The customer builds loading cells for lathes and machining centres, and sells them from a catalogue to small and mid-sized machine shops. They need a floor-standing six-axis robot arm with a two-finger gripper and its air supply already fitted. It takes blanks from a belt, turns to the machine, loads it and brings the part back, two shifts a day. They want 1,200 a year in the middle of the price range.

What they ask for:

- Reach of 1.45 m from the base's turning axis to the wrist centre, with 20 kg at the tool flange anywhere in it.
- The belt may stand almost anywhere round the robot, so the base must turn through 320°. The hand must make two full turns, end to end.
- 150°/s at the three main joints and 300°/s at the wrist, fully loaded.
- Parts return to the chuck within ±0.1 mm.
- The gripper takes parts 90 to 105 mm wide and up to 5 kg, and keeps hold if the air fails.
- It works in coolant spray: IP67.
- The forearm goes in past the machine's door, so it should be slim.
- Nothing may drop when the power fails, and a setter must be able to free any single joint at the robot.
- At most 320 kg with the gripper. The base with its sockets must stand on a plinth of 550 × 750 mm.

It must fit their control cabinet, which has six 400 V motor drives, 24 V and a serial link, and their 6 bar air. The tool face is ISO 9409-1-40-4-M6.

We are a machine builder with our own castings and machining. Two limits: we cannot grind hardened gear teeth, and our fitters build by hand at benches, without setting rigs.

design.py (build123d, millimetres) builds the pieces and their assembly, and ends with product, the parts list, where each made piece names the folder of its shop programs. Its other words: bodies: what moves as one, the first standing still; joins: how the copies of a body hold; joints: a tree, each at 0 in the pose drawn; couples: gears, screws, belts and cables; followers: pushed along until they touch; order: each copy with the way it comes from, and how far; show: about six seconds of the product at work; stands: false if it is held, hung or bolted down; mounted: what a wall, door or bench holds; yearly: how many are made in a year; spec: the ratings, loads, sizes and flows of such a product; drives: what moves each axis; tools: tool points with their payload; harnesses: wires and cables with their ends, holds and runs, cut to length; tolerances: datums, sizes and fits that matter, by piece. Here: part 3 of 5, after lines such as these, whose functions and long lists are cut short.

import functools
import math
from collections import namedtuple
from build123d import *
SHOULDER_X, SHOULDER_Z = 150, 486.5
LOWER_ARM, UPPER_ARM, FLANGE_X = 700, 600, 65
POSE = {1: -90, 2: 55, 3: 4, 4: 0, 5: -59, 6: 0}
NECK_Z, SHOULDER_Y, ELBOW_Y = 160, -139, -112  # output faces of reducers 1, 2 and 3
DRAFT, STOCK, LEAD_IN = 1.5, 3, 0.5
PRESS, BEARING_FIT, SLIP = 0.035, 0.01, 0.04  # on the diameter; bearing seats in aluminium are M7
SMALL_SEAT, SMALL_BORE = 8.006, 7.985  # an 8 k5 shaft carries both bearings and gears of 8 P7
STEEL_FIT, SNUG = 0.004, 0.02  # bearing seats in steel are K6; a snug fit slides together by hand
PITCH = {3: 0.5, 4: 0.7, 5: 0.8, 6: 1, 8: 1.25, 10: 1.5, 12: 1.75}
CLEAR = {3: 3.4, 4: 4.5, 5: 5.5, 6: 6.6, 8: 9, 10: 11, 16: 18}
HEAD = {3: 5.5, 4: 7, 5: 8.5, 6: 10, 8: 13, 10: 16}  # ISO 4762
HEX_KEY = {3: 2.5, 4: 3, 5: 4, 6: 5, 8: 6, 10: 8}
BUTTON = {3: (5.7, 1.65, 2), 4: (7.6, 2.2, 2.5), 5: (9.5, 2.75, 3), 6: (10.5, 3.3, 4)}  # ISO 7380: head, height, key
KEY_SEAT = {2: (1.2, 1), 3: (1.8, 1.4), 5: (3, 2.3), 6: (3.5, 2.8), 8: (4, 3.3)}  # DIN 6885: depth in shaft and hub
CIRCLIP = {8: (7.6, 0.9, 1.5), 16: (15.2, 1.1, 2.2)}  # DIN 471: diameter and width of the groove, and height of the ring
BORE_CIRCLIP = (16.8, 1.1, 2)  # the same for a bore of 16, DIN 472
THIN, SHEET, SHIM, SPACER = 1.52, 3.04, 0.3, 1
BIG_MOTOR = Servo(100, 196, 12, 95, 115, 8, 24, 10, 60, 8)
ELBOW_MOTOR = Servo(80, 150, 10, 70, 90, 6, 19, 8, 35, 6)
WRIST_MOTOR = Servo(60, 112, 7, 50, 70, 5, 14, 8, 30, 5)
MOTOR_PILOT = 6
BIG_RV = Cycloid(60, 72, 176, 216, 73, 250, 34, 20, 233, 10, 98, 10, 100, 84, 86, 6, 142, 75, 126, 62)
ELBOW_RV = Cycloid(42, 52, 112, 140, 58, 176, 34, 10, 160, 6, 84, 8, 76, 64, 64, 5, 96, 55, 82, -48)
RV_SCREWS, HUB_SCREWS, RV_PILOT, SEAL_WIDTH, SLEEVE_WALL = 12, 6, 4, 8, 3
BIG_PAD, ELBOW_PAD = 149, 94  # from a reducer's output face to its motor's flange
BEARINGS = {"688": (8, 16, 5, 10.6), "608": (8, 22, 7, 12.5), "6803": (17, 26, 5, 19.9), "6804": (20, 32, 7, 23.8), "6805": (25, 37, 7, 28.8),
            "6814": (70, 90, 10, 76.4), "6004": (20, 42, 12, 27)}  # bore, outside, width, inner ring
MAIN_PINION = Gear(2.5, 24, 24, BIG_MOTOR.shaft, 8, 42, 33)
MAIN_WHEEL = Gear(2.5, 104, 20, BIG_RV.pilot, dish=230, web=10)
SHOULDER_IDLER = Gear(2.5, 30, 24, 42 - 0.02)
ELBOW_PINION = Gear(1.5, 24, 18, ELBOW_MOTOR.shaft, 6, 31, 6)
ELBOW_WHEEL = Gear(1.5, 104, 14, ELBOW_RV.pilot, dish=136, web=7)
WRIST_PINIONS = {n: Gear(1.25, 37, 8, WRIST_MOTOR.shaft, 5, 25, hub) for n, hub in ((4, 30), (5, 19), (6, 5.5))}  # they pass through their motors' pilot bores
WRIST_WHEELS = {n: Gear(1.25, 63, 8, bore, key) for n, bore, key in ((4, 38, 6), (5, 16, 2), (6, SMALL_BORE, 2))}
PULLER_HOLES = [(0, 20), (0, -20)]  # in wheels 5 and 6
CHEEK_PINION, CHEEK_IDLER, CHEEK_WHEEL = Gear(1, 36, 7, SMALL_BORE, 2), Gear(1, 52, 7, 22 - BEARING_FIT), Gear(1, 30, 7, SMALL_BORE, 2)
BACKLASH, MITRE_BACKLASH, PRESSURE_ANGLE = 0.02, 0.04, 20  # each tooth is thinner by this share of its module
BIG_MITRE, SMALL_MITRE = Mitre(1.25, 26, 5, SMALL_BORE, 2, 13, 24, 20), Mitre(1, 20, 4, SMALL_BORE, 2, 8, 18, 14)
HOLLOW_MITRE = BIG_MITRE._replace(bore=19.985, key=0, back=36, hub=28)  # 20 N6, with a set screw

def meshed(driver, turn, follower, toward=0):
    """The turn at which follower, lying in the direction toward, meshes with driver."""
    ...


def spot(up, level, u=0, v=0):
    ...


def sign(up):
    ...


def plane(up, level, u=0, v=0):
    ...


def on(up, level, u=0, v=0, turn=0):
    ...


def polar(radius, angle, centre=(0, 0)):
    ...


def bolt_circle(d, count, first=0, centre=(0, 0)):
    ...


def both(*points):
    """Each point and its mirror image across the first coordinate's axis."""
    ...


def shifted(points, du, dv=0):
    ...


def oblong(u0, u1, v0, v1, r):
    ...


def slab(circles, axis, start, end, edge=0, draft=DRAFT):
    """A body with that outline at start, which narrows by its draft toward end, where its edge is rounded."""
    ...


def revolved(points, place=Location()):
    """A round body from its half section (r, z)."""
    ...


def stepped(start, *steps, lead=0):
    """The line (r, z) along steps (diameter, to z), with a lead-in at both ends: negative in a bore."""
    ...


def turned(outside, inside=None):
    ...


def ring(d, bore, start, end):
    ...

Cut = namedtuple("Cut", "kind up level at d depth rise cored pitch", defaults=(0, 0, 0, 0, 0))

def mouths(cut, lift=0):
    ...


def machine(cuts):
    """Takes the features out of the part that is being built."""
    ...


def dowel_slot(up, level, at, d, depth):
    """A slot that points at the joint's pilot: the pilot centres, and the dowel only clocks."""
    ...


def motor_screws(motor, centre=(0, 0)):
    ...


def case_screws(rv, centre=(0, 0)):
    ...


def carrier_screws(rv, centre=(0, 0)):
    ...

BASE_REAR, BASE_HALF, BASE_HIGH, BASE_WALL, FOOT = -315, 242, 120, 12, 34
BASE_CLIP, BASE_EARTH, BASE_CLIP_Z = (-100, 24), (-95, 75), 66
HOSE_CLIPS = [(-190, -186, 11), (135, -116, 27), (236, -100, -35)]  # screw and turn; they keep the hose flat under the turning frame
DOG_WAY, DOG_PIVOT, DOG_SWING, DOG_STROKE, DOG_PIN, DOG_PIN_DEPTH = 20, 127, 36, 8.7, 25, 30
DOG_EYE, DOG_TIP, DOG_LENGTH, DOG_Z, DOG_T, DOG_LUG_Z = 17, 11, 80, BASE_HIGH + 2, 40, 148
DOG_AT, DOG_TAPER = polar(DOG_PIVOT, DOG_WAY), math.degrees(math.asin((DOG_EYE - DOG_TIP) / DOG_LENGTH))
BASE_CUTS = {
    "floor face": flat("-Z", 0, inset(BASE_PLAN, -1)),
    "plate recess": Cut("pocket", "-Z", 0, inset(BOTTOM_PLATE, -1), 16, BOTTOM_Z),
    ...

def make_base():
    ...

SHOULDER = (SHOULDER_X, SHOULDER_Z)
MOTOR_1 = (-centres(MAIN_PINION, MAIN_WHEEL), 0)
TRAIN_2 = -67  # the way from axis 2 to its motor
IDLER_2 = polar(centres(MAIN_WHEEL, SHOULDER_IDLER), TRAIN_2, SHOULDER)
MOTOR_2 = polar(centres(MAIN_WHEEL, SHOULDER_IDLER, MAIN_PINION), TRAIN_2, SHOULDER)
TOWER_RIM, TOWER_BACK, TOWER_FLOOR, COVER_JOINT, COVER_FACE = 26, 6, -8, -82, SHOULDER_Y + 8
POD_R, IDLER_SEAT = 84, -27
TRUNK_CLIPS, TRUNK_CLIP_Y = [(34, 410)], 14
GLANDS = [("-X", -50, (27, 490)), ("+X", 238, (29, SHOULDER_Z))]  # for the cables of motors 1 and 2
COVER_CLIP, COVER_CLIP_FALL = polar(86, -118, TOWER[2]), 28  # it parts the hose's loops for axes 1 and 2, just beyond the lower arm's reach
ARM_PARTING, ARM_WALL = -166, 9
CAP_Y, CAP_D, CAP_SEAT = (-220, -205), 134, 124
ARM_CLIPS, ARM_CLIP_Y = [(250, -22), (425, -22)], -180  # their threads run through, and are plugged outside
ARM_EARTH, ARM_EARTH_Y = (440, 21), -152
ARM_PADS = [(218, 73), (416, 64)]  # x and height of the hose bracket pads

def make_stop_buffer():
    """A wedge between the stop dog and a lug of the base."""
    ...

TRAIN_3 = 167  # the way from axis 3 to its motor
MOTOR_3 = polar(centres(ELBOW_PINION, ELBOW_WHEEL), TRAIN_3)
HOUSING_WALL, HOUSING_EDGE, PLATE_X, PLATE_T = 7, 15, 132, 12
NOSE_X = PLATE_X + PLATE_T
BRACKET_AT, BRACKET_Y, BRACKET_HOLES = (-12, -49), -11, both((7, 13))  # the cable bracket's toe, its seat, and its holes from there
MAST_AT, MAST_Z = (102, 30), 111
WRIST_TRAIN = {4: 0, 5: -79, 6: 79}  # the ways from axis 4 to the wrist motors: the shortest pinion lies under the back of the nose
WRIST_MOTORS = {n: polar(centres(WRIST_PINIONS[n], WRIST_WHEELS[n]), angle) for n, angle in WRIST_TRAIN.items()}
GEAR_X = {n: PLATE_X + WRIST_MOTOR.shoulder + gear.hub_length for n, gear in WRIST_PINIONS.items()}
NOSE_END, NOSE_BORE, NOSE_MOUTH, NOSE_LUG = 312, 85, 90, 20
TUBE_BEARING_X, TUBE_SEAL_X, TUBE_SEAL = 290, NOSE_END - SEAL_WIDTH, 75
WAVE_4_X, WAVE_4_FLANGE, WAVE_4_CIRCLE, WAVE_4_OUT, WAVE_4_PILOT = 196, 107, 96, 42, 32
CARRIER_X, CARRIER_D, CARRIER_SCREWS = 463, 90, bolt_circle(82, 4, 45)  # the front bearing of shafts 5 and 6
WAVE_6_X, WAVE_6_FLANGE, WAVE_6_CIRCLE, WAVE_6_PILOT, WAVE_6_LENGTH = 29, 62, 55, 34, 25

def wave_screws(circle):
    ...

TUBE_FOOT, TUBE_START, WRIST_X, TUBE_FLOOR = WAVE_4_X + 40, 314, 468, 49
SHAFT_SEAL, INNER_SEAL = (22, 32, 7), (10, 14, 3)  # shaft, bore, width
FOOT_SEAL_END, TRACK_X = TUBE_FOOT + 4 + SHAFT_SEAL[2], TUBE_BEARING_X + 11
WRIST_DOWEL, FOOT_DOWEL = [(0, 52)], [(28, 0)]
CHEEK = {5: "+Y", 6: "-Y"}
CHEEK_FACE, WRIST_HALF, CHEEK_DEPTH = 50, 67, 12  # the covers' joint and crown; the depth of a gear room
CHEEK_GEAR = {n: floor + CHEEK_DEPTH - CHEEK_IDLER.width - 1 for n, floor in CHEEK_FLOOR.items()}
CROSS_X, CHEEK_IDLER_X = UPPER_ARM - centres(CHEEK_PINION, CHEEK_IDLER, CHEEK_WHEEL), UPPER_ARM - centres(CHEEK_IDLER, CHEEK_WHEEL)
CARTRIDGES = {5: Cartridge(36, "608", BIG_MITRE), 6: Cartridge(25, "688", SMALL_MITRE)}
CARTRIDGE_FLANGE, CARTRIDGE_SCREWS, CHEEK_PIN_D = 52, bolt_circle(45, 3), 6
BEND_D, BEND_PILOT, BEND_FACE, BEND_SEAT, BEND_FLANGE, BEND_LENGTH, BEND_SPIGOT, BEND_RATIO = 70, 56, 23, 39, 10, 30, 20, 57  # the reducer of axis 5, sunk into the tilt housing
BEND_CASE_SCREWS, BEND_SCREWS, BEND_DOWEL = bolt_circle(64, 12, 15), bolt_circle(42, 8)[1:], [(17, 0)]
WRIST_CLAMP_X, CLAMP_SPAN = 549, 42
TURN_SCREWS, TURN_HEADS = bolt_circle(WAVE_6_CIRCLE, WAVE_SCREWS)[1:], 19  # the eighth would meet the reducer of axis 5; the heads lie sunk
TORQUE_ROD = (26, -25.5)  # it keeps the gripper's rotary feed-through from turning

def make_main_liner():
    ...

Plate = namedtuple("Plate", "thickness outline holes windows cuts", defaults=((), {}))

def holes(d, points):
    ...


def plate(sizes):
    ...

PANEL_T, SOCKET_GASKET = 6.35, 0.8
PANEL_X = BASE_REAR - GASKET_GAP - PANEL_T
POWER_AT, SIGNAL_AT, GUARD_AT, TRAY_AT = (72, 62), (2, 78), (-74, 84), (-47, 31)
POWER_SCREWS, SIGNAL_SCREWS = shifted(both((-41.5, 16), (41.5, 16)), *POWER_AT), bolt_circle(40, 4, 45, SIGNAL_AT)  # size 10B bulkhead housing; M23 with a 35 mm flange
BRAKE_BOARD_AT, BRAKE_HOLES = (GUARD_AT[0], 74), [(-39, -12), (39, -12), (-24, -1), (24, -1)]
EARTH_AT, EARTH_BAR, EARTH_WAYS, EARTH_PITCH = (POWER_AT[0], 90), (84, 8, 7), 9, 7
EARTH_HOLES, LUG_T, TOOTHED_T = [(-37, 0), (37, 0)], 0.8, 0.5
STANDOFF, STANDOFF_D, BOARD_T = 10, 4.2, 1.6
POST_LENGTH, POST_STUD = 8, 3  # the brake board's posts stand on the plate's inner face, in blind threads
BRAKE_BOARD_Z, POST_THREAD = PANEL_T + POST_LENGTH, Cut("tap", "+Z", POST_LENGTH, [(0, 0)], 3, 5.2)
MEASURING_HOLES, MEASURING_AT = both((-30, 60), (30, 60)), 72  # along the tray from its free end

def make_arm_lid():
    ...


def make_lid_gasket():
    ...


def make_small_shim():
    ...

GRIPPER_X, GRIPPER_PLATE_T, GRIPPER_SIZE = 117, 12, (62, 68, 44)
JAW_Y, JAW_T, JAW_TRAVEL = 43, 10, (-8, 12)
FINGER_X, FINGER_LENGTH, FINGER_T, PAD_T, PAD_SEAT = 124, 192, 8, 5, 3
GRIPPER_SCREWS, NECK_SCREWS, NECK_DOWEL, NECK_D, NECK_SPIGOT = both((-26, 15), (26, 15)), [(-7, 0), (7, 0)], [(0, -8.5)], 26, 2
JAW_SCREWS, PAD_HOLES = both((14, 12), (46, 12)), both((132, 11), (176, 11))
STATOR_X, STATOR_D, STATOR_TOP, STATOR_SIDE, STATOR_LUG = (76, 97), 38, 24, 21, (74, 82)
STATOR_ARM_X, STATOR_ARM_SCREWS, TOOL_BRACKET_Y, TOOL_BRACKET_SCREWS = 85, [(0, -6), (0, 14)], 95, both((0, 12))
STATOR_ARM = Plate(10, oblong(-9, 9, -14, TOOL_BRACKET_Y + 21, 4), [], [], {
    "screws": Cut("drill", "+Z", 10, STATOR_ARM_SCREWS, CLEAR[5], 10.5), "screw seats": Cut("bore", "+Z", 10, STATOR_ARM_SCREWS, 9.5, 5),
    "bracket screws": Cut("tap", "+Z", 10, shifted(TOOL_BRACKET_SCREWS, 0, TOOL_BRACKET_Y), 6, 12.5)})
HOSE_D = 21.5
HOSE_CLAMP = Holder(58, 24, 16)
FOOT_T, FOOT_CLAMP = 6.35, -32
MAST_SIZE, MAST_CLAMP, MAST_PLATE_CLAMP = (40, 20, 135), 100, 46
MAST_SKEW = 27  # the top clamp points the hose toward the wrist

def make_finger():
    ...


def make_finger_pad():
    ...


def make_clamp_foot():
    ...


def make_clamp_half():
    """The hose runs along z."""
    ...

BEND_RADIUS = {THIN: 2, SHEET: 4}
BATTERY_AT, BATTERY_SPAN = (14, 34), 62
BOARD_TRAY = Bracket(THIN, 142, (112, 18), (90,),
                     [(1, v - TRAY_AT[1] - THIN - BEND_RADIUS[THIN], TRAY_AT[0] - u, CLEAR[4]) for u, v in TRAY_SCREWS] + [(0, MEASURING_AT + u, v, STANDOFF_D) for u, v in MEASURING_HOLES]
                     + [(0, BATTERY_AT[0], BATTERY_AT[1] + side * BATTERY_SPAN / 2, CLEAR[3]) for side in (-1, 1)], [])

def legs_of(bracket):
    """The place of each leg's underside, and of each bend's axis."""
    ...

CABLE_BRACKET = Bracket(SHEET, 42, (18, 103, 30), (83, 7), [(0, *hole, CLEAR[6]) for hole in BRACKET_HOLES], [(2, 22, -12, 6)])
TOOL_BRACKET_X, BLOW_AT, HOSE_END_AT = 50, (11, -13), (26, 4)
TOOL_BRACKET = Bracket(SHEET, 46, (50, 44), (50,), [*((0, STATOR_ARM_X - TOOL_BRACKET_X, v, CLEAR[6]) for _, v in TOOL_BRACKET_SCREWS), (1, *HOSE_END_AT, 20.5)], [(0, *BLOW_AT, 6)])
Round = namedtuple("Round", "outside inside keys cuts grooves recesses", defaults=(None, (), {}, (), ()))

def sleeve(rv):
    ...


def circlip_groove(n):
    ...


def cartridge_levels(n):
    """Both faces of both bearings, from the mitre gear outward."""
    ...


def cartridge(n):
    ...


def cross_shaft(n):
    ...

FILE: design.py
MAIN_SLEEVE, ELBOW_SLEEVE = sleeve(BIG_RV), sleeve(ELBOW_RV)
IDLER_PIN = Round(stepped(-20, (20 + PRESS, 0), (27, 6), (20 + BEARING_FIT, 29.8), lead=LEAD_IN), cuts={"end screw": Cut("tap", "+Z", 29.8, [(0, 0)], 8, 17)})
# An O-ring seals each cap, and a blade under the bevel of its rim lifts it off.
CAP_RING, CAP_GROOVE = (121, 2), (120.9, -6, -3.5)
HUB_CAP = Round([(CAP_SEAT / 2 - 0.6, -8), *stepped(-7, (CAP_SEAT + 0.08, 0)), (CAP_D / 2 - 3, 0), (CAP_D / 2, 1.5), (CAP_D / 2, 2.5), (CAP_D / 2 - 3, 5)],
                [(CAP_SEAT / 2 - 4, -8), (CAP_SEAT / 2 - 4, 1), (0, 1), (0, 5)], grooves=[CAP_GROOVE])
SEAL_TRACK = Round([(TUBE_SEAL / 2 - 1.2, TRACK_X), *stepped(TUBE_SEAL_X, (TUBE_SEAL, TUBE_START))], stepped(TRACK_X, (70, TUBE_START), lead=-0.4))  # plunge-ground, without lead
# Shafts 5 and 6 are located at the front, each by a bearing right behind its mitre gear, and float in their rear bearings
# A retainer clamps the outer ring of shaft 5's bearing. That of shaft 6 lies behind a circlip, whose thickness is chosen to leave 0.03 at most.
KEY_LENGTH, SHAFT_5_END, LONG_SPACER = 6, CROSS_X - SMALL_MITRE.back - SPACER, 4
BEARING_END = {5: CROSS_X - HOLLOW_MITRE.back - SPACER, 6: CROSS_X - SMALL_MITRE.back - LONG_SPACER}
FRONT_BEARING_X = {n: BEARING_END[n] - BEARINGS[name][2] for n, name in ((5, "6804"), (6, "688"))}
INNER_SEAL_X = FRONT_BEARING_X[6] - 1 - INNER_SEAL[2]
WHEEL_MIDDLE, WHEEL_END = ({n: x + share * WRIST_WHEELS[n].width for n, x in GEAR_X.items()} for share in (0.5, 1))
SHAFT_5 = Round([*stepped(GEAR_X[5] - 3, (16 - SNUG, GEAR_X[5] - 0.6), (16.025, WHEEL_END[5]), (17 - SNUG, GEAR_X[4] + 6), (19.5, WHEEL_END[4]), lead=0.3)[:-1],
                 *stepped(WHEEL_END[4] + 3, (SHAFT_SEAL[0], FRONT_BEARING_X[5] - 1)), (SHAFT_SEAL[0] / 2 - 0.3, FRONT_BEARING_X[5]),
                 *stepped(FRONT_BEARING_X[5], (20 + BEARING_FIT, FRONT_BEARING_X[6] - 1), (19.8, SHAFT_5_END - 0.3)), (9.6, SHAFT_5_END)],
                stepped(GEAR_X[5] - 3, (11, INNER_SEAL_X), (INNER_SEAL[1], FRONT_BEARING_X[6]), (16 - STEEL_FIT, SHAFT_5_END), lead=-0.3),
                [(2, 16, WHEEL_MIDDLE[5], KEY_LENGTH)], grooves=[circlip_groove(5)], recesses=[(BORE_CIRCLIP[0], BEARING_END[6] - 0.1, BEARING_END[6] - 0.1 + BORE_CIRCLIP[1])])
SHAFT_6 = Round([*stepped(NOSE_X - 7, (8 - SNUG, GEAR_X[6] - 0.5), (SMALL_SEAT, WHEEL_END[6]), (INNER_SEAL[0], FRONT_BEARING_X[6]), lead=0.3),
                 *stepped(FRONT_BEARING_X[6], (SMALL_SEAT, CROSS_X - SMALL_MITRE.front - 0.3)), (3.7, CROSS_X - SMALL_MITRE.front)],
                keys=[(2, 8, WHEEL_MIDDLE[6], KEY_LENGTH), (2, 8, CROSS_X - 13, KEY_LENGTH)], grooves=[circlip_groove(6)])
CARRIER_START, CARRIER_TOP, CARRIER_END, CARRIER_HUB = CARRIER_X - 3, CARRIER_X + 8, BEARING_END[5] - 0.15, 50  # the bearing stands a little proud
CARRIER_SEAL_END = CARRIER_START + SHAFT_SEAL[2]
CARRIER_PLAY = 0.07  # H7/f7 in the tube and in the wrist housing
RETAINER_SCREWS = bolt_circle(41, 4, 45)
SHAFT_CARRIER = Round(stepped(CARRIER_START, (CARRIER_HUB, CARRIER_X + SHIM), (CARRIER_D - CARRIER_PLAY, CARRIER_TOP), (CARRIER_HUB, CARRIER_END), lead=LEAD_IN),
                      stepped(CARRIER_START, (SHAFT_SEAL[1], CARRIER_SEAL_END), (29, FRONT_BEARING_X[5]), (32 - BEARING_FIT, CARRIER_END), lead=-LEAD_IN),
                      cuts={"screws": Cut("drill", "+Z", CARRIER_TOP, CARRIER_SCREWS, CLEAR[4], 8), "retainer screws": Cut("tap", "+Z", CARRIER_END, RETAINER_SCREWS, 3, 8)})
BEARING_RETAINER = Plate(THIN, [(0, 0, CARRIER_HUB / 2)], holes(CLEAR[3], RETAINER_SCREWS) + [(0, 0, 29.5)])
CHEEK_PIN = Round(stepped(-9.5, (CHEEK_PIN_D + 0.025, 0), (10.5, CHEEK_DEPTH - CHEEK_IDLER.width - 1), (SMALL_SEAT, CHEEK_DEPTH - 1), lead=0.3))
# ISO 9409-1-40-4-M6
FLANGE_BACK, TOOL_SCREWS, TOOL_DOWEL, FLANGE_SCREWS = WAVE_6_X + WAVE_6_LENGTH + 1, bolt_circle(40, 4, 45), [(0, -20)], [polar(18.5, angle) for angle in (0, 90, 180)]
FLANGE_DOWEL = [(7, -16)]
TOOL_FLANGE = Round(stepped(FLANGE_BACK - 2, (16 - 0.02, FLANGE_BACK), (50 - 0.02, FLANGE_X), lead=LEAD_IN),
                    [(0, FLANGE_BACK - 2), (0, FLANGE_X - 6), (12.5, FLANGE_X - 6), (12.5, FLANGE_X - LEAD_IN), (13, FLANGE_X)], cuts={
    "tool screws": Cut("tap", "+Z", FLANGE_X, TOOL_SCREWS, 6, 12.5), "dowel": Cut("ream", "+Z", FLANGE_X, TOOL_DOWEL, 6, 7),
    "screw seats": Cut("bore", "+Z", FLANGE_X, FLANGE_SCREWS, 9.5, 5.5), "screws": Cut("drill", "+Z", FLANGE_X, FLANGE_SCREWS, CLEAR[5], 11),
    "reducer dowel": Cut("ream", "-Z", FLANGE_BACK, FLANGE_DOWEL, 4, 3.5)})
ADAPTER_END, ADAPTER_SINK, NECK_END = FLANGE_X + 10, 6.2, GRIPPER_X - GRIPPER_PLATE_T
TOOL_ADAPTER = Round(stepped(FLANGE_X - 4, (25 - 0.02, FLANGE_X), (54, ADAPTER_END), lead=LEAD_IN), cuts={
    "tool screws": Cut("drill", "-Z", FLANGE_X, TOOL_SCREWS, CLEAR[6], 11), "dowel slot": dowel_slot("-Z", FLANGE_X, TOOL_DOWEL[0], 6, 8),
    "screw seats": Cut("bore", "+Z", ADAPTER_END, TOOL_SCREWS, 11, ADAPTER_SINK), "neck seat": Cut("seat", "+Z", ADAPTER_END, [(0, 0)], NECK_D, NECK_SPIGOT),
    "neck screws": Cut("tap", "+Z", ADAPTER_END - NECK_SPIGOT, NECK_SCREWS, 6, 14.5), "neck dowel": Cut("ream", "+Z", ADAPTER_END - NECK_SPIGOT, NECK_DOWEL, 4, 4.5)})


def key_shape(width, d, middle, length, high):
    """A round-ended key or its seat, from the seat's floor outward."""
    with BuildPart() as key:
        with BuildSketch(plane("+X", d / 2 - KEY_SEAT[width][0], 0, middle)):
            SlotOverall(length, width, rotation=90)
        extrude(amount=high)
    return key.solid()


def round_piece(sizes):
    with BuildPart() as part:
        add(turned(sizes.outside, sizes.inside))
        for key in sizes.keys:
            add(key_shape(*key, key[0]), mode=Mode.SUBTRACT)
        for d, start, end in sizes.grooves:
            add(ring(d + 10, d, start, end), mode=Mode.SUBTRACT)
        for d, start, end in sizes.recesses:
            add(turned(stepped(start, (d, end))), mode=Mode.SUBTRACT)
        machine(sizes.cuts)
    return part.part


def make_main_sleeve():
    return round_piece(MAIN_SLEEVE)


def make_elbow_sleeve():
    return round_piece(ELBOW_SLEEVE)


def make_idler_pin():
    return round_piece(IDLER_PIN)


def make_hub_cap():
    return round_piece(HUB_CAP)


def make_seal_track():
    return round_piece(SEAL_TRACK)


def make_bearing_retainer():
    return plate(BEARING_RETAINER)


def make_shaft_5():
    return round_piece(SHAFT_5)


def make_shaft_6():
    return round_piece(SHAFT_6)


def make_cheek_pin():
    return round_piece(CHEEK_PIN)


def make_shaft_carrier():
    return round_piece(SHAFT_CARRIER)


def make_large_cartridge():
    return round_piece(cartridge(5))


def make_small_cartridge():
    return round_piece(cartridge(6))


def make_cross_shaft_5():
    return round_piece(cross_shaft(5))


def make_mitre_shaft():
    return round_piece(cross_shaft(6))


def make_tool_flange():
    return round_piece(TOOL_FLANGE)


def make_tool_adapter():
    return round_piece(TOOL_ADAPTER)


# ================================================================ gears
def flank_angle(module, teeth, radius, backlash=BACKLASH):
    """Half the angle that an involute tooth takes up at that radius."""
    pressure = math.radians(PRESSURE_ANGLE)
    rolled = math.acos(min(1, module * teeth / 2 * math.cos(pressure) / radius))
    return math.degrees((math.pi / 2 - backlash) / teeth + math.tan(pressure) - pressure - math.tan(rolled) + rolled)


def gear_blank(gear):
    """The teeth run from z = 0 to the width; a hub lies below them, and a wheel is dished from above."""
    tip = gear.module * (gear.teeth + 2)
    outside = stepped(-gear.hub_length, (gear.hub, 0), (tip, gear.width)) if gear.hub else stepped(0, (tip, gear.width))
    inside = stepped(-gear.hub_length, (gear.bore, gear.web or gear.width), lead=-0.3)
    rv = {MAIN_WHEEL: BIG_RV, ELBOW_WHEEL: ELBOW_RV}.get(gear)
    if gear in (WRIST_WHEELS[5], WRIST_WHEELS[6]):
        return Round(outside, inside, cuts={"puller": Cut("tap", "+Z", gear.width, PULLER_HOLES, 6, gear.width + 2.5)})
    if not rv:
        return Round(outside, inside)
    return Round(outside, inside + stepped(gear.web, (gear.dish, gear.width)),
                 cuts={"screws": Cut("drill", "+Z", gear.web, bolt_circle(rv.hub_circle, HUB_SCREWS), CLEAR[rv.hub_screw], gear.web + 1)})


def keyway(width, bore, length=200):
    Box(bore / 2 + KEY_SEAT[width][1], width, length, align=(Align.MIN, Align.CENTER, Align.CENTER), mode=Mode.SUBTRACT)


def spur(gear):
    m, z = gear.module, gear.teeth
    root, tip = m * (z / 2 - 1.25), m * (z / 2 + 1)
    start = max(root, m * z / 2 * math.cos(math.radians(PRESSURE_ANGLE)))
    blank = gear_blank(gear)
    edges = []
    for k in range(z):
        rising, falling, following = ([polar(r, 360 * tooth / z + side * flank_angle(m, z, r)) for r in (root, start, (start + tip) / 2, tip)] for tooth, side in ((k, -1), (k, 1), (k + 1, -1)))
        edges += [Edge.make_three_point_arc(*flank[1:]) for flank in (rising, falling)] + [Edge.make_line(rising[3], falling[3]), Edge.make_line(falling[0], following[0])]
        edges += [Edge.make_line(*flank[:2]) for flank in (rising, falling) if start > root]
    with BuildPart() as part:
        extrude(Face(Wire(edges)), gear.width, dir=(0, 0, 1))
        if gear.hub:
            Cylinder(gear.hub / 2, gear.hub_length, align=(Align.CENTER, Align.CENTER, Align.MAX))
        add(turned(blank.inside), mode=Mode.SUBTRACT)
        if gear.key:
            keyway(gear.key, gear.bore)
        machine(blank.cuts)
    return part.part


def make_main_pinion():
    return spur(MAIN_PINION)


def make_main_wheel():
    return spur(MAIN_WHEEL)


def make_shoulder_idler():
    return spur(SHOULDER_IDLER)


def make_elbow_pinion():
    return spur(ELBOW_PINION)


def make_elbow_wheel():
    return spur(ELBOW_WHEEL)


def make_pinion_4():
    return spur(WRIST_PINIONS[4])


def make_pinion_5():
    return spur(WRIST_PINIONS[5])


def make_pinion_6():
    return spur(WRIST_PINIONS[6])


def make_wheel_4():
    return spur(WRIST_WHEELS[4])


def make_wheel_5():
    return spur(WRIST_WHEELS[5])


def make_wheel_6():
    return spur(WRIST_WHEELS[6])


def make_cheek_pinion():
    return spur(CHEEK_PINION)


def make_cheek_wheel():
    return spur(CHEEK_WHEEL)


def make_cheek_idler():
    return spur(CHEEK_IDLER)


# ================================================================ bought parts
UP_Z, DOWN_Z = (Align.CENTER, Align.CENTER, Align.MIN), (Align.CENTER, Align.CENTER, Align.MAX)


def threads(*cuts):
    """The tapped holes of a bought part."""
    return [{"male": False, "d": cut.d, "pitch": cut.pitch or PITCH[cut.d], "from": spot(cut.up, cut.level, *point), "to": spot(cut.up, cut.level - sign(cut.up) * cut.depth, *point)}
            for cut in cuts for point in cut.at]


def stud(d, length, pitch=0):
    return [{"male": True, "d": d, "pitch": pitch or PITCH[d], "from": [0, 0, 0], "to": [0, 0, -length]}]


def unit(outside, inside=None, *cuts, key=None):
    """A round part of a bought unit; key is (width, shaft diameter, middle, length)."""
    with BuildPart() as part:
        add(turned(outside, inside))
        if key:
            add(key_shape(*key, min(key[0], 7)))
        machine(dict(enumerate(cuts)))
    return part.part


def socket_head(profile, top, key, depth):
    with BuildPart() as part:
        add(turned(profile))
        with BuildSketch(Plane.XY.offset(top)):
            RegularPolygon(key / 2, 6, major_radius=False)
        extrude(amount=-depth, mode=Mode.SUBTRACT)
    return part.part


def shank(d, length):
    return [(d / 2 - 0.4, -length), (d / 2, 0.4 - length), (d / 2, 0)]


@functools.cache
def screw(d, length):
    return socket_head(shank(d, length) + [(HEAD[d] / 2, 0), (HEAD[d] / 2, 0.9 * d), (HEAD[d] / 2 - 0.08 * d, d)], d, HEX_KEY[d], 0.55 * d)


@functools.cache
def button_screw(d, length):
    head, high, key = BUTTON[d]
    return socket_head(shank(d, length) + [(head / 2, 0), (head / 2, 0.15 * high), (0.45 * head, 0.4 * high), (0.62 * key, high)], high, key, 0.6 * high)


@functools.cache
def nut(d, across, high):
    with BuildPart() as part:
        with BuildSketch():
            RegularPolygon(across / 2, 6, major_radius=False)
            Circle(d / 2, mode=Mode.SUBTRACT)
        extrude(amount=high)
    return part.part


@functools.cache
def oil_plug():
    return socket_head(shank(10, 8) + [(7, 0), (7, 3)], 3, 5, 5)


@functools.cache
def dowel(d, length):
    return unit(stepped(0, (d, length), lead=0.4))


@functools.cache
def washer(bore, d, high):
    return unit(stepped(0, (d, high)), stepped(0, (bore, high)))


def circlip(shaft):
    """Its face toward the wheel is z = 0."""
    bore, groove, high = CIRCLIP[shaft]
    with BuildPart() as part:
        with BuildSketch():
            Circle(bore / 2 + high)
            with Locations(both((bore / 2 + 1.6, 2.1))):
                Circle(1.6)
                Circle(0.6, mode=Mode.SUBTRACT)
            Circle(bore / 2, mode=Mode.SUBTRACT)
            Rectangle(bore, 1.4, align=(Align.MIN, Align.CENTER), mode=Mode.SUBTRACT)
        extrude(amount=0.1 - groove)
    return part.part


def bore_circlip():
    d, groove, high = BORE_CIRCLIP
    with BuildPart() as part:
        with BuildSketch():
            Circle(d / 2)
            Circle(d / 2 - high, mode=Mode.SUBTRACT)
            Rectangle(d, 4, align=(Align.MIN, Align.CENTER), mode=Mode.SUBTRACT)
        extrude(amount=groove - 0.1)
    return part.part


@functools.cache
def parallel_key(width, length):
    with BuildPart() as part:
        add(key_shape(width, 2 * KEY_SEAT[width][0], 0, length, width))
    return part.part


def key_in(shaft, number):
    width, d, middle, length = shaft.keys[number]
    return Pos(d / 2 - KEY_SEAT[width][0], 0, middle) * parallel_key(width, length)


@functools.cache
def inner_ring(name):
    bore, _, width, race = BEARINGS[name]
    return unit(stepped(0, (race, width)), stepped(0, (bore, width)))


@functools.cache
def outer_ring(name):
    _, d, width, race = BEARINGS[name]
    return unit(stepped(0, (d, width)), stepped(0, (race + 0.4, width)))


@functools.cache
def o_ring(bore, cord):
    with BuildPart() as part:
        Torus((bore + cord) / 2, cord / 2)
    return part.part


@functools.cache
def lip_seal(shaft, d, high=SEAL_WIDTH):
    r = shaft / 2
    with BuildPart() as part:
        add(revolved([(d / 2, 0), (d / 2, high), (r + 0.8, high), (r - 0.2, 2), (r + 0.8, 0.5), (r + 2, 0.5), (r + 2.4, high - 2), (d / 2 - 2, high - 2), (d / 2 - 2, 0)]))
    return part.part


def inner_seal():
    """It has a lip toward each gearcase."""
    shaft, d, high = INNER_SEAL
    r = shaft / 2
    return unit(stepped(0, (d, high)), [(r + 0.4, 0), (r - 0.1, 0.5), (r + 0.6, high / 2), (r - 0.1, high - 0.5), (r + 0.4, high)])


# ---------------------------------------------------------------- servo motors: the flange face is z = 0, and the shaft points along +z
def motor_box(motor):
    """The connector box on the motor's +x side: how far it stands out, its width and length, and its middle along z."""
    return {BIG_MOTOR: (38, 66, 84, -104), ELBOW_MOTOR: (6, 44, 26, -112), WRIST_MOTOR: (4, 36, 20, -100)}[motor]


def motor_sockets(motor):
    """The mouths of the power and resolver sockets; z points the way a plug comes out."""
    out, width, length, middle = motor_box(motor)
    if motor == BIG_MOTOR:
        return [on("+Y", width / 2, motor.side / 2 + out / 2, middle + side * length / 4) for side in (1, -1)]
    return [on("+X", motor.side / 2 + out, side * width / 4, middle) for side in (1, -1)]


@functools.cache
def stator(motor):
    out, width, length, middle = motor_box(motor)
    with BuildPart() as part:
        with BuildSketch():
            RectangleRounded(motor.side, motor.side, motor.side / 16)
        extrude(amount=-motor.flange)
        for start, end, less in ((motor.flange, 0.55 * motor.length, 2), (0.55 * motor.length, 0.84 * motor.length, 0), (0.84 * motor.length, motor.length, 0.06 * motor.side)):
            with BuildSketch(Plane.XY.offset(-start)):
                RectangleRounded(motor.side - less, motor.side - less, 3)
                RectangleRounded(1.2 * motor.side, 1.2 * motor.side, 3, rotation=45, mode=Mode.INTERSECT)
                with PolarLocations(motor.circle / 2 + 6, 4, 45):
                    Circle(HEAD[motor.screw] / 2 + 6.5, mode=Mode.SUBTRACT)
            extrude(amount=start - end)
        with Locations((motor.side / 2 + out / 2 - 3, 0, middle)):
            Box(out + 6, width, length)
        fillet(part.faces().sort_by(Axis.X)[-1].edges(), out / 6)
        add(turned(stepped(0, (motor.pilot - SLIP, 2), (motor.pilot - 2.5, 4), (motor.pilot - SLIP, MOTOR_PILOT))))
        with Locations(motor_screws(motor)):
            Hole(CLEAR[motor.screw] / 2, motor.flange)
        add(turned(stepped(8 - motor.length, (motor.shaft + 6.4, -0.55 * motor.length - 0.2), (motor.side / 2 + 1, 0.2 - 2 * motor.flange), (motor.shaft + 6.4, MOTOR_PILOT))), mode=Mode.SUBTRACT)
    return part.part


@functools.cache
def rotor(motor):
    steps = (motor.shaft + 6, -0.55 * motor.length), (motor.side / 2, -2 * motor.flange), (motor.shaft + 6, motor.shoulder), (motor.shaft + 0.02, motor.reach)
    return unit(stepped(8.2 - motor.length, *steps, lead=LEAD_IN), key=(motor.key, motor.shaft, (motor.shoulder + motor.reach) / 2, motor.reach - motor.shoulder - 4))


# ---------------------------------------------------------------- cycloidal reducers: the output face is z = 0, and the input lies toward +z
def carrier_threads(rv):
    return Cut("tap", "-Z", 0, carrier_screws(rv), rv.out_screw, 2 * rv.out_screw)


def hub_threads(rv):
    return Cut("tap", "+Z", rv.hub_top, bolt_circle(rv.hub_circle, HUB_SCREWS), rv.hub_screw, 13)


@functools.cache
def rv_case(rv):
    body = rv.case - 2 * SLIP
    outside = stepped(RV_PILOT, (body, 22), (rv.case - 5, 26), (body, rv.seat), (rv.flange, rv.seat + rv.flange_t), (rv.case - 4, rv.length), lead=1)
    return unit(outside, stepped(RV_PILOT, (rv.carrier + 0.4, 16), (rv.carrier - 9.6, rv.length - 12), (rv.carrier + 0.4, rv.length)),
                Cut("bore", "-Z", rv.seat, case_screws(rv), CLEAR[rv.case_screw], rv.flange_t))


@functools.cache
def rv_carrier(rv):
    outside = stepped(-RV_PILOT, (rv.pilot - SLIP, 0), (rv.carrier, 15.8), (rv.carrier - 10, rv.length - 11.8), (rv.carrier, rv.length), lead=LEAD_IN)
    return unit(outside, stepped(-RV_PILOT, (rv.bore, 38), (rv.hub + 10.4, 48.2), (rv.hub + 0.4, rv.length)), carrier_threads(rv), Cut("ream", "-Z", 0, [(rv.dowel, 0)], 8, 11))


@functools.cache
def rv_centre_gear(rv):
    return unit(stepped(38.2, (rv.hub + 10, 48), (rv.hub, rv.hub_top), (rv.pilot - 0.02, rv.hub_top + 6), lead=LEAD_IN), stepped(38.2, (rv.bore + 3, rv.hub_top + 6)), hub_threads(rv))


BEND_HEADS = BEND_LENGTH - 5

def bend_reducer():
    """Case, carrier and input shaft; the carrier's screws go through it from the input side, and an anvil reaches the shaft through its middle."""
    seat, gear = BEND_SEAT - BEND_FACE, CHEEK_GEAR[5] - BEND_FACE
    return (unit(stepped(1, (BEND_PILOT - SNUG, seat), (BEND_D, seat + BEND_FLANGE), (58, BEND_LENGTH - 1), lead=LEAD_IN), stepped(1, (50.4, seat), (53.4, BEND_LENGTH - 1)),
                 Cut("bore", "-Z", seat, BEND_CASE_SCREWS, CLEAR[3], BEND_FLANGE)),
            unit(stepped(-3, (BEND_SPIGOT - SNUG, 0), (50, seat + 0.2), (53, BEND_LENGTH), lead=LEAD_IN), None, Cut("bore", "+Z", BEND_LENGTH, [(0, 0)], 16.4, BEND_LENGTH - 4),
                 Cut("bore", "-Z", 0, BEND_SCREWS, CLEAR[5], BEND_LENGTH), Cut("bore", "+Z", BEND_HEADS, BEND_SCREWS, 9, 0, 6), Cut("ream", "-Z", 0, BEND_DOWEL, 4, 4),
                 Cut("bore", "-Z", -3, [(0, 0)], 14, 8)),
            unit(stepped(4.2, (16, gear), (SMALL_SEAT, gear + CHEEK_WHEEL.width), lead=0.3), key=(2, 8, gear + CHEEK_WHEEL.width / 2, KEY_LENGTH)))


# ---------------------------------------------------------------- strain wave units: the case's seating face is z = 0, and the output lies toward +z
WAVE_THREADS = {4: Cut("tap", "+Z", TUBE_FOOT - WAVE_4_X, wave_screws(WAVE_4_OUT), 5, 12), 6: Cut("tap", "+Z", WAVE_6_LENGTH + 1, FLANGE_SCREWS, 5, 11)}


def wave_4():
    """Case, output and wave generator; a tubular anvil reaches the generator through the output."""
    face, start, middle, end = (x - WAVE_4_X for x in (TUBE_FOOT, GEAR_X[4], WHEEL_MIDDLE[4], WHEEL_END[4]))
    return (unit(stepped(-8, (WAVE_4_FLANGE, 0), (NOSE_BORE - SLIP, face - 4), lead=LEAD_IN), stepped(-8, (44.4, 2), (62.4, 18.2), (76.4, face - 4)), Cut("bore", "+Z", 0, wave_screws(WAVE_4_CIRCLE), CLEAR[5], 8)),
            unit(stepped(18.4, (76, face), (WAVE_4_PILOT - 0.02, face + 3), lead=LEAD_IN), stepped(18.4, (29, face + 3)), WAVE_THREADS[4], Cut("ream", "+Z", face, FOOT_DOWEL, 5, 6)),
            unit(stepped(start, (38.02, end), (44, 2.2), (62, 18), lead=LEAD_IN), stepped(start, (26 - STEEL_FIT, start + 5), (23, 18)), key=(6, 38, middle, 7)))


def wave_6():
    top = WAVE_6_LENGTH
    return (unit(stepped(-4, (WAVE_6_PILOT - 0.02, 0), (WAVE_6_FLANGE, top - 2), (48.6, top), lead=LEAD_IN), stepped(-4, (12.4, 2), (38.4, 11.8), (45.4, top)),
                 Cut("bore", "-Z", 0, TURN_SCREWS, CLEAR[3], top), Cut("bore", "+Z", TURN_HEADS, TURN_SCREWS, 6, 0, top - TURN_HEADS)),
            unit(stepped(12, (45, top + 1)), None, WAVE_THREADS[6], Cut("seat", "+Z", top + 1, [(0, 0)], 16, 3), Cut("ream", "+Z", top + 1, FLANGE_DOWEL, 4, 5)),
            unit(stepped(SMALL_MITRE.front - WAVE_6_X, (SMALL_SEAT, SMALL_MITRE.back - WAVE_6_X), (12, 2.2), (38, 11.6), lead=0.3), key=(2, 8, 13 - WAVE_6_X, KEY_LENGTH)))


MITRE_SCREW = Cut("tap", "+X", HOLLOW_MITRE.hub / 2, [(0, HOLLOW_MITRE.back - 4)], 4, 4.5)


@functools.cache
def mitre(gear):
    """A straight mitre gear with its apex at the origin."""
    m, cone, half = gear.module, gear.module * gear.teeth / math.sqrt(2), math.sqrt(0.5)
    toe = 1 - gear.face / cone

    def point(height, share=1):
        return share * half * (cone + height), share * half * (cone - height)

    def gap(share):
        flank = [(*point(h * m, share), 180 / gear.teeth - flank_angle(m, gear.teeth / half, cone + h * m, MITRE_BACKLASH) / half) for h in (-1.25, -0.5, 0, 0.5, 1.1)]
        points = [Vector(r, side * r * math.tan(math.radians(angle)), z) for side in (1, -1) for r, z, angle in flank[::side]]
        return Wire.make_polygon(points)

    with BuildPart() as part:
        add(turned([(point(-1.5 * m, toe)[0] - 1, gear.front), point(-1.5 * m, toe), point(m, toe), point(m), point(-1.6 * m), (gear.hub / 2, point(-1.6 * m)[1] + 0.5), (gear.hub / 2, gear.back)],
                   stepped(gear.front, (gear.bore, gear.back))))
        with PolarLocations(0, gear.teeth, 180 / gear.teeth):
            add(Solid.make_loft([gap(toe - 0.02), gap(1.03)], ruled=True), mode=Mode.SUBTRACT)
        if gear.key:
            keyway(gear.key, gear.bore)
        else:
            machine({"set screw": MITRE_SCREW})
    return part.part


# ---------------------------------------------------------------- electrical fittings
CLIP_REACH, CLIP_T = 24, 2
MAIN_BUNDLE, ARM_BUNDLE = 23, 18
POWER_GASKET = Plate(1, oblong(-46.5, 46.5, -21.5, 21.5, 4), holes(CLEAR[4], shifted(POWER_SCREWS, -POWER_AT[0], -POWER_AT[1])), [oblong(-33, 33, -18, 18, 3)])
SIGNAL_GASKET = Plate(1, oblong(-17.5, 17.5, -17.5, 17.5, 3), holes(CLEAR[4], shifted(SIGNAL_SCREWS, -SIGNAL_AT[0], -SIGNAL_AT[1])) + [(0, 0, 21)])


@functools.cache
def p_clip(d, screw_d=8):
    """The screw is at the origin; the bundle runs along x."""
    with BuildPart() as part:
        with BuildSketch(Plane.YZ):
            with Locations((CLIP_REACH, CLIP_T + d / 2)):
                Circle(d / 2 + CLIP_T - 0.1)
            with Locations((-8, 0)):
                Rectangle(CLIP_REACH + 8, CLIP_T, align=Align.MIN)
            with Locations((CLIP_REACH, CLIP_T + d / 2)):
                Circle(d / 2 + 0.05, mode=Mode.SUBTRACT)
        extrude(amount=8, both=True)
        Hole(CLEAR[screw_d] / 2, CLIP_T)
    return part.part


def board_post():
    with BuildPart() as part:
        with BuildSketch():
            RegularPolygon(5.5 / 2, 6, major_radius=False)
        extrude(amount=POST_LENGTH)
        add(turned(shank(3, POST_STUD)))
        machine({"thread": POST_THREAD})
    return part.part


def power_socket():
    """It stands on the connector plate's outer face, and its insert reaches through along +z."""
    with BuildPart() as part:
        add(slab(POWER_GASKET.outline, "Z", -SOCKET_GASKET, -4, draft=0))
        add(slab(oblong(-36, 36, -21, 21, 5), "Z", -4, -29, draft=0))
        add(slab(oblong(-32, 32, -17, 17, 3), "Z", -4, 14, draft=0))
        add(slab(oblong(-32, 32, -17, 17, 3), "Z", -14, -29, draft=0), mode=Mode.SUBTRACT)
        with Locations((0, 0, -14)), GridLocations(6.5, 6.5, 8, 4):
            Cylinder(0.8, 9, align=DOWN_Z)
        with Locations(shifted(POWER_SCREWS, -POWER_AT[0], -POWER_AT[1])):
            Hole(CLEAR[4] / 2, 4)
    return part.part


def signal_socket():
    with BuildPart() as part:
        add(slab(SIGNAL_GASKET.outline, "Z", -SOCKET_GASKET, -4, draft=0))
        add(turned(stepped(-24, (23, -4), (20, 12))))
        with Locations((0, 0, -12)):
            Cylinder(9.5, 12, align=DOWN_Z, mode=Mode.SUBTRACT)
            with PolarLocations(5.5, 6):
                Cylinder(0.5, 8, align=DOWN_Z)
        with Locations(shifted(SIGNAL_SCREWS, -SIGNAL_AT[0], -SIGNAL_AT[1])):
            Hole(CLEAR[4] / 2, 4)
    return part.part


def earth_bar():
    with BuildPart() as part:
        Box(*EARTH_BAR, align=UP_Z)
        with Locations(EARTH_HOLES):
            Hole(CLEAR[4] / 2)
        with Locations((0, 0, EARTH_BAR[2])), GridLocations(EARTH_PITCH, 0, EARTH_WAYS, 1):
            Hole(2.1, 6)
    return part.part


def brake_button():
    with BuildPart() as part:
        Box(8.5, 8.5, 4, align=UP_Z)
        Cylinder(3, BRAKE_BOARD_Z + 4, align=UP_Z)
    return part.part


def battery():
    with BuildPart() as part:
        add(slab(oblong(-9, 9, -27, 27, 4), "Z", 0, 18, 3, draft=0))
        add(slab(both((0, BATTERY_SPAN / 2, 4.5)), "Z", 0, 2, draft=0))
        with Locations(both((0, BATTERY_SPAN / 2))):
            Hole(CLEAR[3] / 2, 2)
    return part.part


# ---------------------------------------------------------------- pneumatic gripper, in the tool's coordinates
JAW_RODS = [(GRIPPER_X + 10, 5.6), (GRIPPER_X + 42, 5.6)]
JAW_THREADS = Cut("tap", "+Y", JAW_Y + JAW_T, shifted(JAW_SCREWS, FINGER_X), 6, JAW_T)


def gripper_body():
    length, width, high = GRIPPER_SIZE
    with BuildPart() as part:
        add(slab(oblong(GRIPPER_X, GRIPPER_X + length, -high / 2, high / 2, 3), "Y", -width / 2, width / 2, draft=0))
        machine({"rods": Cut("bore", "+Y", width / 2, both(*JAW_RODS), 10.1, width),
                 "screws": Cut("bore", "-X", GRIPPER_X, GRIPPER_SCREWS, CLEAR[5], length), "heads": Cut("bore", "+X", GRIPPER_X + length, GRIPPER_SCREWS, 9.5, 12)})
    return part.part


def gripper_jaw():
    with BuildPart() as part:
        add(slab(oblong(GRIPPER_X + 2, GRIPPER_X + GRIPPER_SIZE[0], -21, 21, 3), "Y", JAW_Y, JAW_Y + JAW_T, draft=0))
        machine({"finger screws": JAW_THREADS})
        with Locations([on("-Y", JAW_Y, *rod) for rod in JAW_RODS]):
            Cylinder(5, 66, align=UP_Z)
    return part.part


# ---------------------------------------------------------------- blow nozzle on a ball-jointed hose
BLOW_VALVE, BLOW_LINK, BLOW_BENDS = 56, 14, (14, 18, 16, 10, 0)


def blow_links():
    places = [Pos(0, 0, BLOW_VALVE)]
    for bend in BLOW_BENDS:
        places.append(places[-1] * Rot(0, -bend, 0) * Pos(0, 0, BLOW_LINK))
    return places


def blow_valve():
    with BuildPart() as part:
        add(turned(shank(6, 7) + stepped(0, (17, 18), (13, 24), (19, 44), (12, BLOW_VALVE - 3))))
        with Locations((13, 0, 34)):
            Box(10, 6, 24)
        with Locations(blow_links()[0]):
            Sphere(7.5, mode=Mode.SUBTRACT)
    return part.part


def blow_hose():
    with BuildPart() as part:
        with Locations(blow_links()):
            Sphere(7.5)
        with Locations(blow_links()[1:]):
            Cone(4.5, 6, BLOW_LINK, align=DOWN_Z, rotation=(0, 0, 50))
    return part.part


def blow_nozzle():
    with BuildPart() as part:
        add(turned([(7.2, 3), (7.2, 9), (2.5, 25)], stepped(3, (3, 25))))
        Sphere(7.5, mode=Mode.SUBTRACT)
    return part.part


# ---------------------------------------------------------------- rotary feed-through, in the tool's coordinates
ROTOR_PORT_X, GRIPPER_PORT_X, PORT_PITCH = NECK_END - 4, GRIPPER_X + 26, 10
STATOR_THREADS = Cut("tap", "+Z", STATOR_TOP, shifted(STATOR_ARM_SCREWS, STATOR_ARM_X), 5, 8)


def feed_rotor():
    start, end = ADAPTER_END - NECK_SPIGOT, NECK_END + NECK_SPIGOT
    with BuildPart() as part:
        add(turned(stepped(start, (NECK_D - SNUG, STATOR_X[0] + 3), (NECK_D + 2, STATOR_X[0] + 6), (NECK_D - SNUG, end), lead=0.3)).moved(on("+X", 0)))
        add(slab(oblong(-16, 16, -GRIPPER_SIZE[2] / 2, GRIPPER_SIZE[2] / 2, 2), "X", STATOR_X[1] + 0.5, NECK_END, draft=0))
        machine({"screws": Cut("bore", "+X", end, NECK_SCREWS, CLEAR[6], end - start), **{up: Cut("ream", up, x, NECK_DOWEL, 4 + SLIP, 4) for up, x in (("-X", start), ("+X", end))}})
    return part.part


def feed_stator():
    start, end = STATOR_X
    with BuildPart() as part:
        add(slab([(0, 0, STATOR_D / 2), (-11, STATOR_TOP - 3, 3), (STATOR_SIDE - 3, STATOR_TOP - 3, 3), (STATOR_SIDE - 3, -12, 3)], "X", start, end, draft=0))
        add(slab([(8, -8, 7), (*TORQUE_ROD, 4.5)], "X", start, STATOR_LUG[1], draft=0))
        add(slab([(*TORQUE_ROD, 4)], "X", *STATOR_LUG, draft=0))
        add(turned(stepped(start, (NECK_D + 0.2, start + 2.8), (NECK_D + 2.4, start + 6.2), (NECK_D + 0.2, end))).moved(on("+X", 0)), mode=Mode.SUBTRACT)
        machine({"arm": STATOR_THREADS, "rod": Cut("bore", "+X", STATOR_LUG[1], [TORQUE_ROD], CLEAR[5], 9)})
    return part.part


def hose_fitting():
    """The conduit latches in its mouth, and the lines run on through its stud."""
    with BuildPart() as part:
        with BuildSketch():
            RegularPolygon(13.5, 6, major_radius=False)
        extrude(amount=6)
        add(turned(shank(20, 10) + stepped(0, (HOSE_D + 3.5, 22))))
        add(turned(stepped(-10, (15, 6), (HOSE_D, 22))), mode=Mode.SUBTRACT)
    return part.part


def cable_gland():
    with BuildPart() as part:
        with BuildSketch():
            RegularPolygon(11.5, 6, major_radius=False)
        extrude(amount=11)
        add(turned(shank(20, 9) + [(10, 11), (8, 16)]))
        Hole(6.5)
    return part.part


BASE = Rot(0, 0, -POSE[1])
LOWER = Pos(SHOULDER_X, 0, SHOULDER_Z) * Rot(0, POSE[2] - 90, 0)
UPPER = LOWER * Pos(LOWER_ARM, 0, 0) * Rot(0, POSE[3] + 90, 0)
TUBE = UPPER * Rot(POSE[4], 0, 0)
TILT = TUBE * Pos(UPPER_ARM, 0, 0) * Rot(0, POSE[5], 0)
TOOL = TILT * Rot(POSE[6], 0, 0)
FLIP = Rot(180, 0, 0)
PANEL = BASE * on("+X", PANEL_X)
TRAY = BASE * Pos(PANEL_X + PANEL_T + THIN + BEND_RADIUS[THIN] + BOARD_TRAY.legs[0], *TRAY_AT) * Rot(0, 0, 180)
RV = {1: on("+Z", NECK_Z), 2: on("+Y", SHOULDER_Y, *SHOULDER), 3: UPPER * on("+Y", ELBOW_Y)}
MOTOR = {1: on("-Z", NECK_Z + BIG_PAD, *MOTOR_1), 2: on("-Y", SHOULDER_Y + BIG_PAD, *MOTOR_2, 90), 3: UPPER * on("-Y", ELBOW_Y + ELBOW_PAD, *MOTOR_3),
         **{n: UPPER * on("+X", PLATE_X, *centre) for n, centre in WRIST_MOTORS.items()}}
IDLER = on("-Y", IDLER_SEAT, *IDLER_2)
WAVE = {4: UPPER * on("+X", WAVE_4_X), 6: TILT * on("+X", WAVE_6_X)}
DOG = BASE * on("+Z", DOG_Z, *DOG_AT, DOG_WAY)
MAIN_CLIPS_AT = [BASE * on("-Z", BASE_CLIP_Z, *BASE_CLIP), on("+Y", TRUNK_CLIP_Y, *TRUNK_CLIPS[0], 98)]
ARM_CLIPS_AT = [LOWER * on("+Y", ARM_CLIP_Y, *clip, 180) for clip in ARM_CLIPS]
HOSE_CLIPS_AT = [*(BASE * on("+Z", BASE_HIGH, *clip) for clip in HOSE_CLIPS), on("-Y", COVER_FACE, *COVER_CLIP, 180 - COVER_CLIP_FALL)]
CLIPS_AT = [*MAIN_CLIPS_AT, *ARM_CLIPS_AT, *HOSE_CLIPS_AT]
BRACKET = UPPER * on("+Y", BRACKET_Y, *BRACKET_AT, -90)
ELBOW_CLIP_AT = BRACKET * legs_of(CABLE_BRACKET)[0][2] * on("-Z", 0, *CABLE_BRACKET.threads[0][1:3], 180)
EARTHS = [BASE * on("-Z", BASE_CLIP_Z, *BASE_EARTH), LOWER * on("+Y", ARM_EARTH_Y, *ARM_EARTH)]
GLANDS_AT = [on(up, level, *at) for up, level, at in GLANDS]

# Each gear is turned so that its teeth mesh.
WHEEL_TURN = {1: 180, 2: -TRAIN_2, 3: -TRAIN_3}
IDLER_TURN = meshed(MAIN_WHEEL, TRAIN_2, SHOULDER_IDLER, TRAIN_2)
CROSS_TURN = {n: 180 / size.mitre.teeth for n, size in CARTRIDGES.items()}
CHEEK_IDLER_TURN = {n: meshed(CHEEK_PINION, turn, CHEEK_IDLER) for n, turn in CROSS_TURN.items()}
CHEEK_WHEEL_TURN = {n: meshed(CHEEK_IDLER, turn, CHEEK_WHEEL) for n, turn in CHEEK_IDLER_TURN.items()}
ROTOR_TURN = {1: 180 / MAIN_PINION.teeth, 2: meshed(SHOULDER_IDLER, IDLER_TURN, MAIN_PINION, TRAIN_2) - 90, 3: meshed(ELBOW_WHEEL, TRAIN_3, ELBOW_PINION, TRAIN_3),
              **{n: meshed(WRIST_WHEELS[n], 0, WRIST_PINIONS[n], toward) for n, toward in WRIST_TRAIN.items()}}
WHEEL = {n: RV[n] * Rot(0, 0, turn) for n, turn in WHEEL_TURN.items()}
ROTOR = {n: MOTOR[n] * Rot(0, 0, turn) for n, turn in ROTOR_TURN.items()}
SHAFT = TUBE * on("+X", 0)
GENERATOR = TILT * on("+X", 0, turn=180 / SMALL_MITRE.teeth - CHEEK_WHEEL_TURN[6] - POSE[5])
CROSS = {n: TUBE * on(up, 0, CROSS_X, 0, CROSS_TURN[n]) for n, up in CHEEK.items()}
CHEEK_MIDDLE = {n: TUBE * on(up, 0, CHEEK_IDLER_X, 0, CHEEK_IDLER_TURN[n]) for n, up in CHEEK.items()}
CHEEK_END = {n: TUBE * on(up, 0, UPPER_ARM, 0, CHEEK_WHEEL_TURN[n]) for n, up in CHEEK.items()}
CARTRIDGES_AT = {5: [TUBE * on("+Y", 0, CROSS_X, 0, 180)], 6: [TUBE * on("-Y", 0, CROSS_X, 0, 180), TUBE * on("-Y", 0, UPPER_ARM)]}
SIDES = {5: TUBE, 6: TUBE * FLIP}
MAST = UPPER * on("+Z", MAST_Z, *MAST_AT, 90)
MAST_SIDE = MAST * on("+Y", MAST_SIZE[1] / 2, 0, MAST_CLAMP)
FEET = [LOWER * on("+Z", high, x, ARM_PARTING) for x, high in ARM_PADS] + [MAST * Pos(0, 0, MAST_SIZE[2])]
STATOR_ARM_AT = TILT * on("+Z", STATOR_TOP, STATOR_ARM_X)
TOOL_LEGS = [TILT * on("+Z", STATOR_TOP + STATOR_ARM.thickness, TOOL_BRACKET_X, TOOL_BRACKET_Y) * leg for leg in legs_of(TOOL_BRACKET)[0]]
BLOW, HOSE_END = TOOL_LEGS[0] * on("+Z", SHEET, *BLOW_AT, 180), TOOL_LEGS[1] * on("+Z", SHEET, *HOSE_END_AT)
# The middle of each hose clamp; the hose runs along x.
CLAMPS = [seat * Pos(0, 0, HOSE_CLAMP.high) for seat in (
    FEET[0] * Pos(FOOT_CLAMP, 0, FOOT_T), FEET[1] * Pos(FOOT_CLAMP, 0, FOOT_T), MAST_SIDE * on("+Z", FOOT_T, MAST_PLATE_CLAMP, 0, -90), FEET[2] * on("+Z", FOOT_T, FOOT_CLAMP, 0, 180 + MAST_SKEW),
    TUBE * on("-Y", -WRIST_HALF, WRIST_CLAMP_X, 0, 90))]


def halves(place):
    return [place * Rot(turn, 0, 0) * on("+X", -HOSE_CLAMP.thick / 2) for turn in (180, 0)]


def lifted(z):
    return Pos(0, 0, z)


def spread(places, points, z, piece):
    """A copy at each point, at height z, of each place."""
    return [place * Pos(*point, z) * piece for place in places for point in points]


def fitted(place, cut, lift, piece):
    """A copy in each hole of a feature."""
    return [place * mouth * piece for mouth in mouths(cut, lift)]


if __name__ == "__main__":
    HERE, MAIN = Location(), [RV[1], RV[2]]
    main_sleeve, main_wheel, main_pinion, cheek_idler = make_main_sleeve(), make_main_wheel(), make_main_pinion(), make_cheek_idler()
    hub_cap, arm_lid, lid_gasket = make_hub_cap(), make_arm_lid(), make_lid_gasket()
    finger, finger_pad, jaw = make_finger(), make_finger_pad(), gripper_jaw()
    main_liner, stop_buffer = make_main_liner(), make_stop_buffer()
    clamp_half, clamp_foot, button, standoff = make_clamp_half(), make_clamp_foot(), brake_button(), washer(3, STANDOFF_D, STANDOFF)
    arm_plug = socket_head(shank(8, 8), 0, 4, 4)
    cheek_pin, cheek_pinion, cheek_wheel = make_cheek_pin(), make_cheek_pinion(), make_cheek_wheel()
    small_cartridge, small_shim, mitre_shaft = make_small_cartridge(), make_small_shim(), make_mitre_shaft()
    wave, bend = {4: wave_4(), 6: wave_6()}, bend_reducer()
    brake_posts, measuring_posts = shifted(BRAKE_HOLES, *BRAKE_BOARD_AT), shifted(MEASURING_HOLES, MEASURING_AT)
    spindles = [(5, CROSS[5]), (6, CROSS[6]), (6, CHEEK_END[6])]
    in_cartridges = [place * lifted(z) for n, place in spindles for z in cartridge_levels(n)[::2]]
    small_bearings = [SHAFT * lifted(FRONT_BEARING_X[6]), *in_cartridges[2:]]
    cheek_bearings = [SHAFT * lifted(NOSE_X - 7), *in_cartridges[:2], *(CHEEK_MIDDLE[n] * lifted(CHEEK_GEAR[n]) for n in CHEEK)]
    fingers = [side * on("+Y", JAW_Y + JAW_T, FINGER_X) for side in (TOOL, TOOL * FLIP)]
    assembly = Compound(children=[
        BASE * make_base(),  # Base-1
        *fitted(BASE, BASE_CUTS["dog pin"], -DOG_PIN_DEPTH, dowel(DOG_PIN, DOG_PIN_DEPTH + DOG_T)),  # Stop pin
